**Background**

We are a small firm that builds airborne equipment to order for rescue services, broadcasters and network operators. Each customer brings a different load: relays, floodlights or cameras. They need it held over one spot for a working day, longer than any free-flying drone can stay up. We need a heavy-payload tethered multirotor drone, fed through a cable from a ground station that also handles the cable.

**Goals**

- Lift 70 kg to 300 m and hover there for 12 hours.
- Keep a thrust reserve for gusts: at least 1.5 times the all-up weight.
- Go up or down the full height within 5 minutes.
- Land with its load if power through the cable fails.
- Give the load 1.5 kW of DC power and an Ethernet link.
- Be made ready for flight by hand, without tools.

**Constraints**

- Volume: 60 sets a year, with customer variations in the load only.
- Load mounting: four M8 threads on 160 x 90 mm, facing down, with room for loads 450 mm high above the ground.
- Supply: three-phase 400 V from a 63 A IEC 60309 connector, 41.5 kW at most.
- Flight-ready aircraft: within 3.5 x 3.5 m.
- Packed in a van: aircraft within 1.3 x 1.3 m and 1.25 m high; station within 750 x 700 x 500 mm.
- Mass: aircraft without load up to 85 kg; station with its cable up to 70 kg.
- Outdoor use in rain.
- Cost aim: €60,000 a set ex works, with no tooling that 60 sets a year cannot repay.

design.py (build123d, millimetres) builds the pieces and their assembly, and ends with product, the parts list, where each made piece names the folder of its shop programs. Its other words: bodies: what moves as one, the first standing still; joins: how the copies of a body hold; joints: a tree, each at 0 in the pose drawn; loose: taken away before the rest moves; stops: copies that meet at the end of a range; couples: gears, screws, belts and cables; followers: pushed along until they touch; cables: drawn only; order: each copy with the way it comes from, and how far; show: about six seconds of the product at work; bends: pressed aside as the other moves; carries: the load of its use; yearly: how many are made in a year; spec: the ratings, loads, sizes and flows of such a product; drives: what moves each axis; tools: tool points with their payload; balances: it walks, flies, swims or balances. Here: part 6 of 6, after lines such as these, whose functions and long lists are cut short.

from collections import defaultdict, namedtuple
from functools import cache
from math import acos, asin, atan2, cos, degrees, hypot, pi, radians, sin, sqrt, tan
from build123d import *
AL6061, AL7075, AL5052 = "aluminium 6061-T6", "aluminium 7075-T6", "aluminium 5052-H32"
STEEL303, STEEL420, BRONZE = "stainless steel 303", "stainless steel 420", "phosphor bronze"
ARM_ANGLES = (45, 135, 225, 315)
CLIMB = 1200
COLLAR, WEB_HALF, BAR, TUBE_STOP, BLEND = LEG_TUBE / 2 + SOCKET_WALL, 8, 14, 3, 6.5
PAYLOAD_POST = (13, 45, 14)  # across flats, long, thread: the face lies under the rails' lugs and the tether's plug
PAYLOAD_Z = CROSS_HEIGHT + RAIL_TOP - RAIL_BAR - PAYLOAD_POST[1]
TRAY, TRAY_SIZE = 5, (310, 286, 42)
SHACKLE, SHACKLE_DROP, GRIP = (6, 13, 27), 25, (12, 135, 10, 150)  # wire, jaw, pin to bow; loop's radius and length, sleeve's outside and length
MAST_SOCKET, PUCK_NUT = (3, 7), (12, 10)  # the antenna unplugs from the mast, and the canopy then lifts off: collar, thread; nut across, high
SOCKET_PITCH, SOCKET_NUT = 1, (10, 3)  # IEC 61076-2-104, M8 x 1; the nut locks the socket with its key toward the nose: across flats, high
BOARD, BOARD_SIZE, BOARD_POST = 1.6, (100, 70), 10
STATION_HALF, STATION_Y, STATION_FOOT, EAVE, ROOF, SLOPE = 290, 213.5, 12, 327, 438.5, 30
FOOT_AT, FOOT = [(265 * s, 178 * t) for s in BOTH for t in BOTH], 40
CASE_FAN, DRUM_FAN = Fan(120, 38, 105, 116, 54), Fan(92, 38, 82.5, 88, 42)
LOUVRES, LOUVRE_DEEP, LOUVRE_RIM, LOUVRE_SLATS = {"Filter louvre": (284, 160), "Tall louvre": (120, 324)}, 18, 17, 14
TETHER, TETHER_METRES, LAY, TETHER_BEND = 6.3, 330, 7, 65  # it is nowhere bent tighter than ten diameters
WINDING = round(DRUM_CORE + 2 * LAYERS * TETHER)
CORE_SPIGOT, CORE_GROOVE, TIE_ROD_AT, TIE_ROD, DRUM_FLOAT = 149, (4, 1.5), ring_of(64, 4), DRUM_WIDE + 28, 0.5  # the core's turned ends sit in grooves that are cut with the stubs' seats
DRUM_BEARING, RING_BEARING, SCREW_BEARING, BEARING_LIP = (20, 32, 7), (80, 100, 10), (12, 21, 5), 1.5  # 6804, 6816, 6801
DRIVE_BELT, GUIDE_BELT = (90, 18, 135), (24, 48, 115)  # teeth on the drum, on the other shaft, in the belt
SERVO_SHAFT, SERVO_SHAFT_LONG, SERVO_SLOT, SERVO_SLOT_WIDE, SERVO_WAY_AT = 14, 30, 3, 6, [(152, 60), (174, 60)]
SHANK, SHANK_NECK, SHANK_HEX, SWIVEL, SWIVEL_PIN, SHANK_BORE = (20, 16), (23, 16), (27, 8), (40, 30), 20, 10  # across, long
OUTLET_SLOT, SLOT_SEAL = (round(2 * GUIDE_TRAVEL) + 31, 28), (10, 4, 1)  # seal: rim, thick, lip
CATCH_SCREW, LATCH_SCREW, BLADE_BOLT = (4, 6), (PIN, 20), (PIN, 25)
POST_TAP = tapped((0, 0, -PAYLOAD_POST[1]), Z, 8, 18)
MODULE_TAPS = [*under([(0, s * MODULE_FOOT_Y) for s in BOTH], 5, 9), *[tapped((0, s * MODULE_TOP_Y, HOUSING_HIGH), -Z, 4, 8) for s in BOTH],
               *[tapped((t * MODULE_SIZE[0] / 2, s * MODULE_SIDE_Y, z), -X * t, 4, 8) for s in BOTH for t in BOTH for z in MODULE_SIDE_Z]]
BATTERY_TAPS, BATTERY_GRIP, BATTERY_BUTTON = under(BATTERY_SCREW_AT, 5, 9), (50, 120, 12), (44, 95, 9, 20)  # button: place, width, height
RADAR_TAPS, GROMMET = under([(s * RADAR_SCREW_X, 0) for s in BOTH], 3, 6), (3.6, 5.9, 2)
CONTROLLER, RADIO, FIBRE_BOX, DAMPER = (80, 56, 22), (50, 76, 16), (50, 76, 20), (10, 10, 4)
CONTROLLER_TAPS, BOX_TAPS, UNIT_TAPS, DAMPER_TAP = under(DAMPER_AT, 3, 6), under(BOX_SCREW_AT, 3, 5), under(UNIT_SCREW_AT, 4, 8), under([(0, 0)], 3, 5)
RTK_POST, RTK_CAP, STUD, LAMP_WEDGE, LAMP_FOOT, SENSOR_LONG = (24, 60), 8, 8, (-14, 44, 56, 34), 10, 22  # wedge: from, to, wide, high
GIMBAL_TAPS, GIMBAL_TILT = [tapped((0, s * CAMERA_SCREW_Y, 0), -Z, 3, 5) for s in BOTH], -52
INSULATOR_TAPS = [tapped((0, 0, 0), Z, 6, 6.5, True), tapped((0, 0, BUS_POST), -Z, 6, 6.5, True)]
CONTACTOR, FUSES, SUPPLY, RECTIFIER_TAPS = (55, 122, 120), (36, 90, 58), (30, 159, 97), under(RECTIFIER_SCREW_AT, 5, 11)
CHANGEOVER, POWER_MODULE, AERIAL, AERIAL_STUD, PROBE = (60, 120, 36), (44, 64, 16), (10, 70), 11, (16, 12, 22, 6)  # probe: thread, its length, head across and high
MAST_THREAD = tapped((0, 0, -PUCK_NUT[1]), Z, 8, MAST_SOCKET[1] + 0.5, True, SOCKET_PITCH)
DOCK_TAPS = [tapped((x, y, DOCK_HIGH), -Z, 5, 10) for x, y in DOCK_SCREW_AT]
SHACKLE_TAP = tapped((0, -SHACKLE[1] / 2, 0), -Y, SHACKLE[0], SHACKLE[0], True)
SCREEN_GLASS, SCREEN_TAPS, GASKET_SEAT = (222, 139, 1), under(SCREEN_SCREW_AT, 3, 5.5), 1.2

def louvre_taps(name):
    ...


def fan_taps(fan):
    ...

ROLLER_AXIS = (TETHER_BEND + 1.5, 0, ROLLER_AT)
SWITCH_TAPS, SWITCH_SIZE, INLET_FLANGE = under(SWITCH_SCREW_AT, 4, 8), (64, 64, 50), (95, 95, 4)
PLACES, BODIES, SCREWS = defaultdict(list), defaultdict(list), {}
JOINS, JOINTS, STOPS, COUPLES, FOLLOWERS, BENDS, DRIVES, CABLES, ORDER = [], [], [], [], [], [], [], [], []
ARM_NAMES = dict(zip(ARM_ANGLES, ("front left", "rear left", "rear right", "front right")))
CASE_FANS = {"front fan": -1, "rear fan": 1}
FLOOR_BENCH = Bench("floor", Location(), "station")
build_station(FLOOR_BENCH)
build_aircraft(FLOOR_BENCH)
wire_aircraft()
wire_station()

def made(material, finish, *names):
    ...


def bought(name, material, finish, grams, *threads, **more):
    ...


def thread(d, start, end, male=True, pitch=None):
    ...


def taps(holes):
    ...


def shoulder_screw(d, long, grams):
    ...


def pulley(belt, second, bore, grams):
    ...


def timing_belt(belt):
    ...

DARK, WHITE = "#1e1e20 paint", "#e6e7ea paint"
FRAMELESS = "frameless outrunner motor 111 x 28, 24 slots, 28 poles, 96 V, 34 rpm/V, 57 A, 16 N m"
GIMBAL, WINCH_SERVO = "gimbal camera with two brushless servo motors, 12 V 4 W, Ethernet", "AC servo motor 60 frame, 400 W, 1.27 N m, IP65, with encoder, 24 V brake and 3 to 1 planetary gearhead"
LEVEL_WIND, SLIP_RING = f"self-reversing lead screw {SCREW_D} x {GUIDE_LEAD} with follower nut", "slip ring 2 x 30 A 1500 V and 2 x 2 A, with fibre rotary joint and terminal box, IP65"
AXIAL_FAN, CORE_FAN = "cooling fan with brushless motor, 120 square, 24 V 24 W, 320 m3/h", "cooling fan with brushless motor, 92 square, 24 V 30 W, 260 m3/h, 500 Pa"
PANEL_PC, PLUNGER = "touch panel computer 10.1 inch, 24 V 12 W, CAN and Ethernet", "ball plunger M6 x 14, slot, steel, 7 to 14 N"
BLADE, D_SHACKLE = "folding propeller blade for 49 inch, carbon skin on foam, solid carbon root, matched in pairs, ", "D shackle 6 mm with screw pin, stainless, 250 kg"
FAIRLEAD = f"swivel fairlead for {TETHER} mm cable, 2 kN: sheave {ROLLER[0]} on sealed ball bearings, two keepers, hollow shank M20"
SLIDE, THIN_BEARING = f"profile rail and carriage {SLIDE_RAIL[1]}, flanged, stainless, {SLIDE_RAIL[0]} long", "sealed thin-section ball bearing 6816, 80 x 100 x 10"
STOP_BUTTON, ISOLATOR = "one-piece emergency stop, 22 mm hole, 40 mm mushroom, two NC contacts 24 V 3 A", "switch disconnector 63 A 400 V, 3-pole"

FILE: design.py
ROTORS = [f"{ARM_NAMES[angle]} {level} rotor" for angle in ARM_ANGLES for level in ("upper", "lower")]


def flight(seconds, turns, height, **more):
    spun = {name: 360 * turns for name in (*ROTORS, *CASE_FANS, "drum fan")}
    return {"move": {**spun, "climb": height, "drum": -round(degrees(2 * height / WINDING)), "roller": round(degrees(height / ROLLER_AXIS[0])), **more}, "seconds": seconds, "steady": True}


product = {
    "name": "Heavy-payload tethered multirotor with ground station",
    "yearly": 60,
    "pieces": {
        **made(AL5052, "#8f887a paint", "Chassis"),
        **made(AL5052, WHITE, "Station hood", "Bay end cap", "Fan end cap"),
        **made(AL5052, DARK, "Bay panel", "Housing half", "Outlet half"),
        **made(AL5052, "aluminium", "Winch cover", "Front stay"),
        **made(AL6061, "aluminium", "Left cheek", "Right cheek", "Drum core", "Drum flange", "Intake flange", "Slip ring stub", "Guide beam", "Inner spacer", "Outer spacer"),
        **made(STEEL303, "stainless steel", "Drive stub", "End washer"),
        **made(STEEL420, "stainless steel", "Motor shaft", "Arm pin", "Leg pin", "Hook pin"),
        **made(BRONZE, "bronze", "Blade bush"),
        **made(AL6061, "dark grey aluminium", "Cable guide"),
        **made("FR4", "green plastic", "Control board", "Avionics board"),
        **made("copper", "tin", "Busbar"),
        **made(AL7075, DARK, "Lower deck", "Upper deck", "Inner arm tube", "Inner sleeve", "Outer sleeve", "Arm lever", "Safety catch", "Leg latch", "Propeller hub", "Hub cap", "Payload rail", "Antenna mast"),
        **made(AL7075, "#3c3c3e paint", "Outer arm tube", "Upper leg tube", "Lower leg tube", "Skid tube", "Cross tube"),
        **made(AL6061, DARK, "Camera plate", "Cross tee", "Tee ring", "Skid tee", "Tray", "Leg socket", "Front leg brace", "Rear leg brace", "Leg knuckle", "Root block", "Pod bracket", "Motor plate", "Motor base"),
        **made(AL6061, "#2c2e30 paint", "Motor bell"),
        **made("ASA", "#262628 plastic", "Canopy"),
        **made("PA12", "#1e1e20 plastic", "Front canopy block", "Rear canopy block", "Converter hood", "Radar clamp", "Inner pod cover", "Outer pod cover", "Bus barrier", "Fan bulkhead", "Tether anchor"),
        "Upper blade": bought(BLADE + "clockwise", "carbon fibre laminate", "#3a3a3c plastic", 190),
        "Lower blade": bought(BLADE + "anticlockwise", "carbon fibre laminate", "#3a3a3c plastic", 190),
        "Disc spring": bought("disc spring DIN 2093 C, 25 x 12.2 x 0.7, 600 N", "stainless spring steel", "stainless steel", 2.05, flexible=True),
        "Shim": bought("shim ring DIN 988, 25 x 35 x 0.5", "steel", "steel", 1.8),
        "Stator": bought(FRAMELESS, "electrical steel and copper", "copper", 1150),
        "Magnet ring": bought(FRAMELESS, "NdFeB in steel", "nickel", 320),
        "Speed controller": bought("motor driver, field-oriented, 120 V 100 A, opto-isolated PWM input, with heat sink", "aluminium", DARK, 260),
        "Fold sensor": bought("inductive proximity sensor 4 mm, range 1.5 mm, 12 V", "stainless steel", "stainless steel", 3),
        "Fold buffer": bought("rubber plug 7.5 x 6, 70 Shore A", "rubber", "black rubber", 0.3),
        "Ball plunger": bought(PLUNGER, "mild steel", "blackened steel", 2.36, thread(6, -BAR, 0)),
        "Ball plunger ball": bought(PLUNGER, "hardened steel", "hardened steel", 0.175),
        "Payload post": bought("hexagon standoff M8 x 45, male and female, stainless", "stainless steel", "blackened steel", 49, thread(8, 0, PAYLOAD_POST[2]), *taps([POST_TAP])),
        "Skid sleeve": bought("EVA foam skid sleeve 50 x 215, for 28 tube", "foam", "black foam", 35),
        "Radar": bought("millimetre-wave radar 12 V 3 W, CAN", "PC", "#1e1e20 plastic", 110, *taps(RADAR_TAPS)),
        "Grommet": bought("plain grommet for a 6 hole, flush", "rubber", "black rubber", 0.1),
        "Deck grommet": bought("grommet with one lip, for a 10 hole", "rubber", "black rubber", 0.4),
        "Edge grommet": bought("edge grommet strip with one lip, for 4 mm plate, cut to length", "rubber", "black rubber", 3.7),
        "Converter module": bought("DC-DC converter 1500 V to 96 V, 18 kW, fan-cooled with waterproof fans, electronics and plugs sealed to IP67, fused, current limit set to 177 A, with a 24 V auxiliary output fed from its 96 V side", "aluminium", DARK, 5200, *taps(MODULE_TAPS)),
        "Battery": bought("lithium polymer battery 24S 88.8 V 16 Ah, 25 C, in a hard case, with protection, balancer, fuse, thermistor, CAN and a blind-mate plug", "PC-ABS", "#1e1e20 plastic", 9380, *taps(BATTERY_TAPS)),
        "Battery dock": bought("blind-mate battery receptacle 120 V 400 A: two floating 8 mm pins a pole, and CAN contacts that close last", "pbt, glass-filled", "black plastic", 130, *taps(DOCK_TAPS)),
        "Payload socket": bought("circular power socket M20, two poles, 125 V DC 30 A, keyed, bayonet lock", "brass", "blackened steel", 35, thread(20, -TRAY - 9, 0, pitch=1.5)),
        "Changeover unit": bought("battery changeover unit 120 V 400 A: ideal diode and main switch with precharge, 16 A charger, fused 20 A outlet, CAN", "aluminium", DARK, 520, *taps(UNIT_TAPS)),
        "Power module": bought("flight controller power module, 120 V to 5 V 3 A, fused", "aluminium", DARK, 60, *taps(BOX_TAPS)),
        "Arming switch": bought("piezo push button M16 with ring lamp, 24 V 0.2 A", "aluminium", "red paint", 12, thread(16, -16, 0, pitch=1.5)),
        "Eye bolt": bought("eye bolt DIN580 M8, 140 kg, steel C15E, zinc-plated", "forged steel C15E", "blackened steel", 47, thread(8, -13, 0)),
        "Shackle": bought(D_SHACKLE, "stainless steel", "stainless steel", 20, *taps([SHACKLE_TAP])),
        "Shackle pin": bought(D_SHACKLE, "stainless steel", "stainless steel", 9, thread(SHACKLE[0], -SHACKLE[1] / 2 - SHACKLE[0], -SHACKLE[1] / 2)),
        "Cable grip": bought("support grip of woven stainless wire with one eye, for 5 to 8 mm cable, 2 kN", "stainless steel", "stainless steel", 25),
        "Tether socket": bought("hybrid panel socket 1500 V 30 A with fibre, keyed, M20, IP67, its terminals potted with their leads", "aluminium", DARK, 30, thread(20, -TRAY - 9, 0, pitch=1.5), thread(24, 4, 16, pitch=1.5)),
        "Socket nut M20": bought("panel nut M20 x 1.5", "brass", "nickel", 8, thread(20, 0, 4, False, 1.5)),
        "Tether plug": bought("hybrid cable plug 1500 V 30 A with fibre, keyed, screw-locked", "aluminium", DARK, 55, thread(24, 0, 12.5, False, 1.5)),
        "Insulator": bought("standoff insulator 20 x 15, M6", "polyester, glass-filled", "red plastic", 12, *taps(INSULATOR_TAPS)),
        "Ring terminal": bought("ring terminal 25 mm2, M6, its barrel sleeved", "copper", "tin", 8),
        "Earth lug": bought("earth lug, ring terminal 25 mm2, M6", "copper", "tin", 8),
        "Lock washer": bought("serrated lock washer M6, DIN 6798", "spring steel", "zinc steel", 0.4),
        "Earth stud": {"bought": "ISO4762 M6x20", "finish": "zinc steel"},
        "Flight controller": bought("flight controller 5 V 4 W, two supply inputs, three IMUs, barometer, RTK receiver, two CAN, eight PWM", "aluminium", DARK, 110, *taps(CONTROLLER_TAPS)),
        "Damper": bought("rubber buffer mount 10 x 10 M3, stud and tapped hole", "rubber", "black rubber", 3, thread(3, DAMPER[1], DAMPER[1] + DAMPER[2]), *taps(DAMPER_TAP)),
        "Radio": bought("data and video radio 2.4 GHz, Ethernet and serial, 9 to 30 V 8 W", "aluminium", DARK, 90, *taps(BOX_TAPS)),
        "Radio antenna": bought("stub antenna 2.4 GHz, 10 x 70, M6 panel mount", "ASA", "#1e1e20 plastic", 12, thread(6, -AERIAL_STUD, 0)),
        "Fibre converter": bought("fibre media converter with three Ethernet ports, serial port and link relay, 9 to 30 V 3 W", "aluminium", "grey paint", 80, *taps(BOX_TAPS)),
        "Mast socket": bought("circular panel plug M8 x 1, four pins, keyed", "brass", "blackened steel", 6, thread(8, -STUD - SOCKET_NUT[1], 0, pitch=SOCKET_PITCH), thread(8, MAST_SOCKET[0], sum(MAST_SOCKET), pitch=SOCKET_PITCH)),
        "Socket nut M8": bought("panel nut M8 x 1", "brass", "blackened steel", 1, thread(8, 0, SOCKET_NUT[1], False, SOCKET_PITCH)),
        "GNSS antenna": bought("GNSS antenna with compass, 5 V, CAN, plugs on with a coupling nut", "ASA", "white plastic", 45, *taps([MAST_THREAD])),
        "RTK antenna": bought("helical RTK antenna 24 x 60", "ASA", "#1e1e20 plastic", 25, thread(8, -STUD, 0)),
        "Arm lamp": bought("LED landing lamp 12 V 6 W", "aluminium", DARK, 70),
        "Gimbal base": bought(GIMBAL, "aluminium", DARK, 35, *taps(GIMBAL_TAPS)),
        "Gimbal yoke": bought(GIMBAL, "aluminium", DARK, 45),
        "Gimbal camera": bought(GIMBAL, "aluminium", DARK, 50),
        "Tether": bought(f"tether cable {TETHER} mm, {TETHER_METRES} m, two aluminium cores of 4 mm2, 1500 V, fibre, aramid braid, insulation for 200 C",
                         "rubber", "black rubber", 14500),
        "Winch servo": bought(WINCH_SERVO, "aluminium", "black paint", 2300),
        "Winch servo shaft": bought(WINCH_SERVO, "steel", "steel", 70),
        "Guide screw": bought(LEVEL_WIND, "stainless steel", "stainless steel", 400),
        "Guide nut": bought(LEVEL_WIND, "bronze", "bronze", 170),
        "Guide rail": bought(SLIDE, "stainless steel", "stainless steel", 540),
        "Guide carriage": bought(SLIDE, "stainless steel", "stainless steel", 170),
        "Slip ring": bought(SLIP_RING, "stainless steel", "stainless steel", 140),
        "Slip ring rotor": bought(SLIP_RING, "aluminium", "aluminium", 620),
        "Junction box": bought(SLIP_RING, "aluminium", "aluminium", 85),
        "Winding sensor": bought("infrared temperature sensor M16, 90 degree view in 8 x 8 spots, to 300 C, 24 V 0.3 W, CAN", "stainless steel", "stainless steel", 28, thread(PROBE[0], -PROBE[1], 0, pitch=1.5)),
        "Cable roller": bought(FAIRLEAD, "pa6", "black plastic", 270),
        "Fairlead shank": bought(FAIRLEAD, "stainless steel", "stainless steel", 165, thread(SHANK[0], -SHANK[1], 0)),
        "Fairlead block": bought(FAIRLEAD, "aluminium", "aluminium", 440),
        "Key": bought("parallel key DIN 6885 A, 6 x 6 x 20", "steel C45", "steel", 5.3),
        "Pulley 90T": pulley(DRIVE_BELT, 0, DRUM_BEARING[0], 470),
        "Pulley 18T": pulley(DRIVE_BELT, 1, SERVO_SHAFT, 26),
        "Pulley 24T": pulley(GUIDE_BELT, 0, DRUM_BEARING[0], 36),
        "Pulley 48T": pulley(GUIDE_BELT, 1, SCREW_BEARING[0], 165),
        "Drive belt": timing_belt(DRIVE_BELT),
        "Guide belt": timing_belt(GUIDE_BELT),
        "Rectifier": bought("rectifier module 3 x 400 V to 1500 V DC, 40 kW, floating output, fused, fan-cooled; enable input and CAN on an isolated signal port", "steel", "zinc steel", 15500, *taps(RECTIFIER_TAPS)),
        "Insulation monitor": bought("insulation monitor for floating 1500 V DC, fed with 24 V 3 W; its contact is closed only while it is alive and the insulation sound, and a trip latches", "PC", "grey plastic", 220),
        "Contactor": bought("contactor 65 A, 3-pole, coil 24 V, 55 x 122 x 120", "PA6", "grey plastic", 900, *taps(UNIT_TAPS)),
        "Branch fuses": bought("fuse holder with two fuses, 6 A 230 V", "PA6", "grey plastic", 130, *taps(UNIT_TAPS)),
        "24 V supply": bought("enclosed power supply 230 V to 24 V, 150 W, fused", "aluminium", "aluminium", 480, *taps(UNIT_TAPS)),
        "Servo driver": bought("servo driver 230 V 400 W, CAN, with brake output, braking chopper and safe torque off", "PC-ABS", "grey plastic", 800),
        "Braking resistor": bought("braking resistor 100 ohm 150 W, in an aluminium case, self-protecting", "aluminium", "aluminium", 330),
        "Fan": bought(AXIAL_FAN, "pbt, glass-filled", "black plastic", 200, *taps(fan_taps(CASE_FAN))),
        "Fan rotor": bought(AXIAL_FAN, "pbt, glass-filled", "dark grey plastic", 110),
        "Drum fan": bought(CORE_FAN, "pbt, glass-filled", "black plastic", 150, *taps(fan_taps(DRUM_FAN))),
        "Drum fan rotor": bought(CORE_FAN, "pbt, glass-filled", "dark grey plastic", 70),
        **{name: bought(f"rain louvre with filter mat and gasket, {wide} x {high}, IP54", "ABS", "#b9b6ae plastic", grams, *taps(louvre_taps(name))) for (name, (wide, high)), grams in zip(LOUVRES.items(), (260, 230))},
        "Bay filter": bought("self-adhesive filter mat 110 x 80 x 6", "foam", "black foam", 2),
        **{name: bought("self-adhesive sealing strip of EPDM sponge, cut to length", "foam", "black foam", grams) for name, grams in (("Floor seal", 1), ("Bay seal", 2))},
        **{name: bought("self-adhesive lip seal, EPDM, cut to length", "rubber EPDM", "black rubber", grams) for name, grams in (("Side seal", 19), ("Top seal", 17))},

        "Slot seal": bought(f"self-adhesive slot seal with two lips, EPDM, for a slot {OUTLET_SLOT[0]} x {OUTLET_SLOT[1]}", "rubber EPDM", "black rubber", 48),
        "Handle": bought("bridge handle, 120 between its M6 holes, 100 kg", "PA6-GF30", "black plastic", 65),
        "Touch screen": bought(PANEL_PC, "ABS", "#141414 plastic", 900, *taps(SCREEN_TAPS)),
        "Screen glass": bought(PANEL_PC, "glass", "#16222e paint", 80),
        "Screen gasket": bought(PANEL_PC, "rubber", "black rubber", 4),
        "Status lamp": bought("LED signal strip 140 x 20, 24 V 2 W, green, snap-in", "PC", "#c8f5cf plastic", 18),
        "Flush pull": bought("flush pull 130 x 42, 25 deep, screwed, 50 kg", "aluminium", "#b9b6ae paint", 60),
        "Emergency stop": bought(STOP_BUTTON, "pa6", "black plastic", 55, thread(22, -13, 0, pitch=1.5)),
        "Emergency stop head": bought(STOP_BUTTON, "pa6", "red plastic", 14),
        "Stop button ring": bought("fixing ring M22 x 1.5", "pa6", "grey plastic", 4, thread(22, 0, 6, False, 1.5)),
        "Main switch": bought(ISOLATOR, "pa6", "grey plastic", 280, *taps(SWITCH_TAPS)),
        "Main switch spindle": bought(ISOLATOR, "steel", "zinc steel", 20),
        "Switch handle": bought("red handle for an 8 mm switch spindle", "pa6", "red plastic", 40),
        "Mains inlet": bought("panel inlet IEC 60309, 63 A 400 V, 3P+N+E", "pa6", "red plastic", 380),
        "Data socket": bought("circular data socket M16, keyed", "brass", "blackened steel", 25, thread(16, -16, 0, pitch=1.5)),
        "Socket nut M16": bought("panel nut M16 x 1.5", "brass", "nickel", 5, thread(16, 0, 4, False, 1.5)),
        "Rubber foot": bought(f"rubber foot {FOOT} x {STATION_FOOT}, screw hole M5, 40 kg", "rubber", "black rubber", 16),
        **{f"Bearing {size} {ring} ring": {"bought": f"BEARING {size}"} for size in ("6003", "6804", "6801") for ring in ("inner", "outer")},
        "Bearing 6816 inner ring": bought(THIN_BEARING, "bearing steel", "steel", 65),
        "Bearing 6816 outer ring": bought(THIN_BEARING, "bearing steel", "steel", 90),
        "Hinge bush": bought("flanged composite bush 8 x 10 x 9.5, flange 15", "steel, lined with bronze and PTFE", "tin", 2.6),
        "Blade bolt": shoulder_screw(*BLADE_BOLT, 17),
        "Latch screw": shoulder_screw(*LATCH_SCREW, 15.1),
        "Catch screw": shoulder_screw(*CATCH_SCREW, 1.8),
        "Blind rivet": bought("blind rivet 4 x 10, dome, aluminium, grip 5 to 6.5", "aluminium AlMg3.5", DARK, 0.8, set=True),
        "Standoff": bought(f"brass board spacer M3 x {BOARD_POST}, tapped through", "brass", "brass", 1.7, thread(3, 0, BOARD_POST, False)),
        **{name: {"bought": size, "finish": "blackened steel"} for name, size in SCREWS.items()},
        **{name: {"bought": size} for name, size in {"Wave washer M4": "DIN137 M4", "Wave washer M8": "DIN137 M8", "Dowel pin": "ISO2338 6x24", "Root dowel": "ISO2338 8x12", "Battery pin": "ISO2338 6x12",
                                                     "E-clip": "DIN6799 6", "Insert": "INSERT M4x6", "Tie rod": f"ROD M6x{TIE_ROD}", "Clinch nut M4": "CLINCH M4", "Clinch nut M5": "CLINCH M5",
                                                     "Lock nut M4": "ISO10511 M4", "Lock nut M5": "ISO7040 M5", "Lock nut M6": "ISO7040 M6",
                                                     "Washer M5": "ISO7089 M5", "Nut M6": "ISO4032 M6", "Nut M8": "ISO4032 M8"}.items()}},
    "bodies": dict(BODIES),
    "joins": JOINS,
    "joints": [{"name": "climb", "type": "slide", "on": "station", "moves": "frame", "at": [0, 0, 0], "axis": [0, 0, 1], "range": [0, CLIMB], "loose": True}, *JOINTS],
    "stops": STOPS,
    "couples": COUPLES,
    "followers": FOLLOWERS,
    "bends": BENDS,
    "drives": DRIVES,
    "tools": [{"on": "Payload post-1", "at": [0, 0, PAYLOAD_Z], "payload_kg": 70}],
    "balances": True,
    # Mains 3 x 400 V, 60 A: inlet, main switch, contactor, fused 40 kW rectifier. Bay panel, chassis and cover each have their own earth screw and lead.
    #   A second screw in the floor earths the rectifier (10 mm2), the 24 V supply (1.5 mm2) and the winch's frame (4 mm2), whose screw earths the servo driver (1.5 mm2).
    # 1500 V DC, 26 A at most: rectifier, slip ring, tether (4.7 ohm cold, 5.5 warm), socket, two 18 kW converter modules, each held to 17 kW by its current limit. A hover with the full load takes 17.5 A,
    #   of which the tether takes 1.7 kW. The rectifier runs only while the fibre converter's relay reports a link, so that an open plug or a cut tether is dead.
    # 96 V DC, 354 A: converter modules on two busbars; a pair of 10 mm2 leads to each of the eight 100 A speed controllers, three phase leads from each
    #   to its stator (57 A, 96 A peak, sensorless), and a PWM line of its own to each from the flight controller.
    #   The tether alone lifts 1.2 times the weight at 70 kg and 300 m; with the battery, which steps in for gusts, the motors' limit is 1.8 times.
    # Landing battery, 400 A, through its dock on two pairs of 25 mm2: its plus goes through the changeover unit, which lets current out when the bus falls under 90 V
    #   and in only through its 16 A charger. The arming switch turns that unit on, through a precharge, and off. Its 20 A outlet feeds the payload's power socket on 2 x 4 mm2.
    #   The flight controller reads the battery's charge by CAN, and is set to start down at 83 %: 63 % for the landing and 20 % unused.
    # 24 V, 4 A in the air: from either converter module, through a fuse and a diode each, to the avionics board. Radio and fibre converter each hang on it by a fuse of their own.
    #   It makes 12 V 3 A, with a fuse for each arm, each radar and the gimbal, and 5 V 3 A (flight controller, GNSS). The power module gives the flight controller a second 5 V from the bus.
    # Data: one CAN line from radar to radar, another from the GNSS antenna to the changeover unit and battery, both through the flight controller and ended at both ends.
    #   Ethernet joins camera, the payload's data socket and radio to the fibre, and on the ground the fibre to the screen and a data socket.
    # 230 V, from the main switch through a 6 A fuse each: to the 24 V supply, and to the servo driver, which feeds the winch servo, its brake and encoder.
    #   While the aircraft pulls the tether out, the servo generates, and the driver's chopper puts that into the braking resistor, at 380 V and 3.8 A.
    # 24 V, 6 A on the ground: supply to the control board, which feeds screen, lamps, fibre converter, insulation monitor, both winding sensors, both case fans and, through the slip ring,
    #   the drum fan, and speaks to rectifier, servo driver, sensors and screen by CAN. The contactor's coil runs through the stop button's first contact and the insulation monitor's:
    #   either cuts the tether's power, and the aircraft lands on its battery. Only the button's second contact stops the winch, by the driver's safe torque off.
    "cables": CABLES,
    "order": [*ORDER, *FLOOR_BENCH.steps],
    "show": [flight(1.2, 3, 0), flight(2, 11, 0.75 * CLIMB), flight(1, 15, 0.75 * CLIMB, **{"camera pan": 45, "camera tilt": 50}), flight(2, 22, 0, **{"camera pan": 0, "camera tilt": 0})],
    "carries": [{"on": [f"Payload post-{k}" for k in range(1, 5)], "newtons": 690}],
    "spec": {"grams": 116000,  # an estimate: aircraft 62 kg, station 40 kg, tether 14.5 kg
             "volts": 400, "watts": 41500},
}
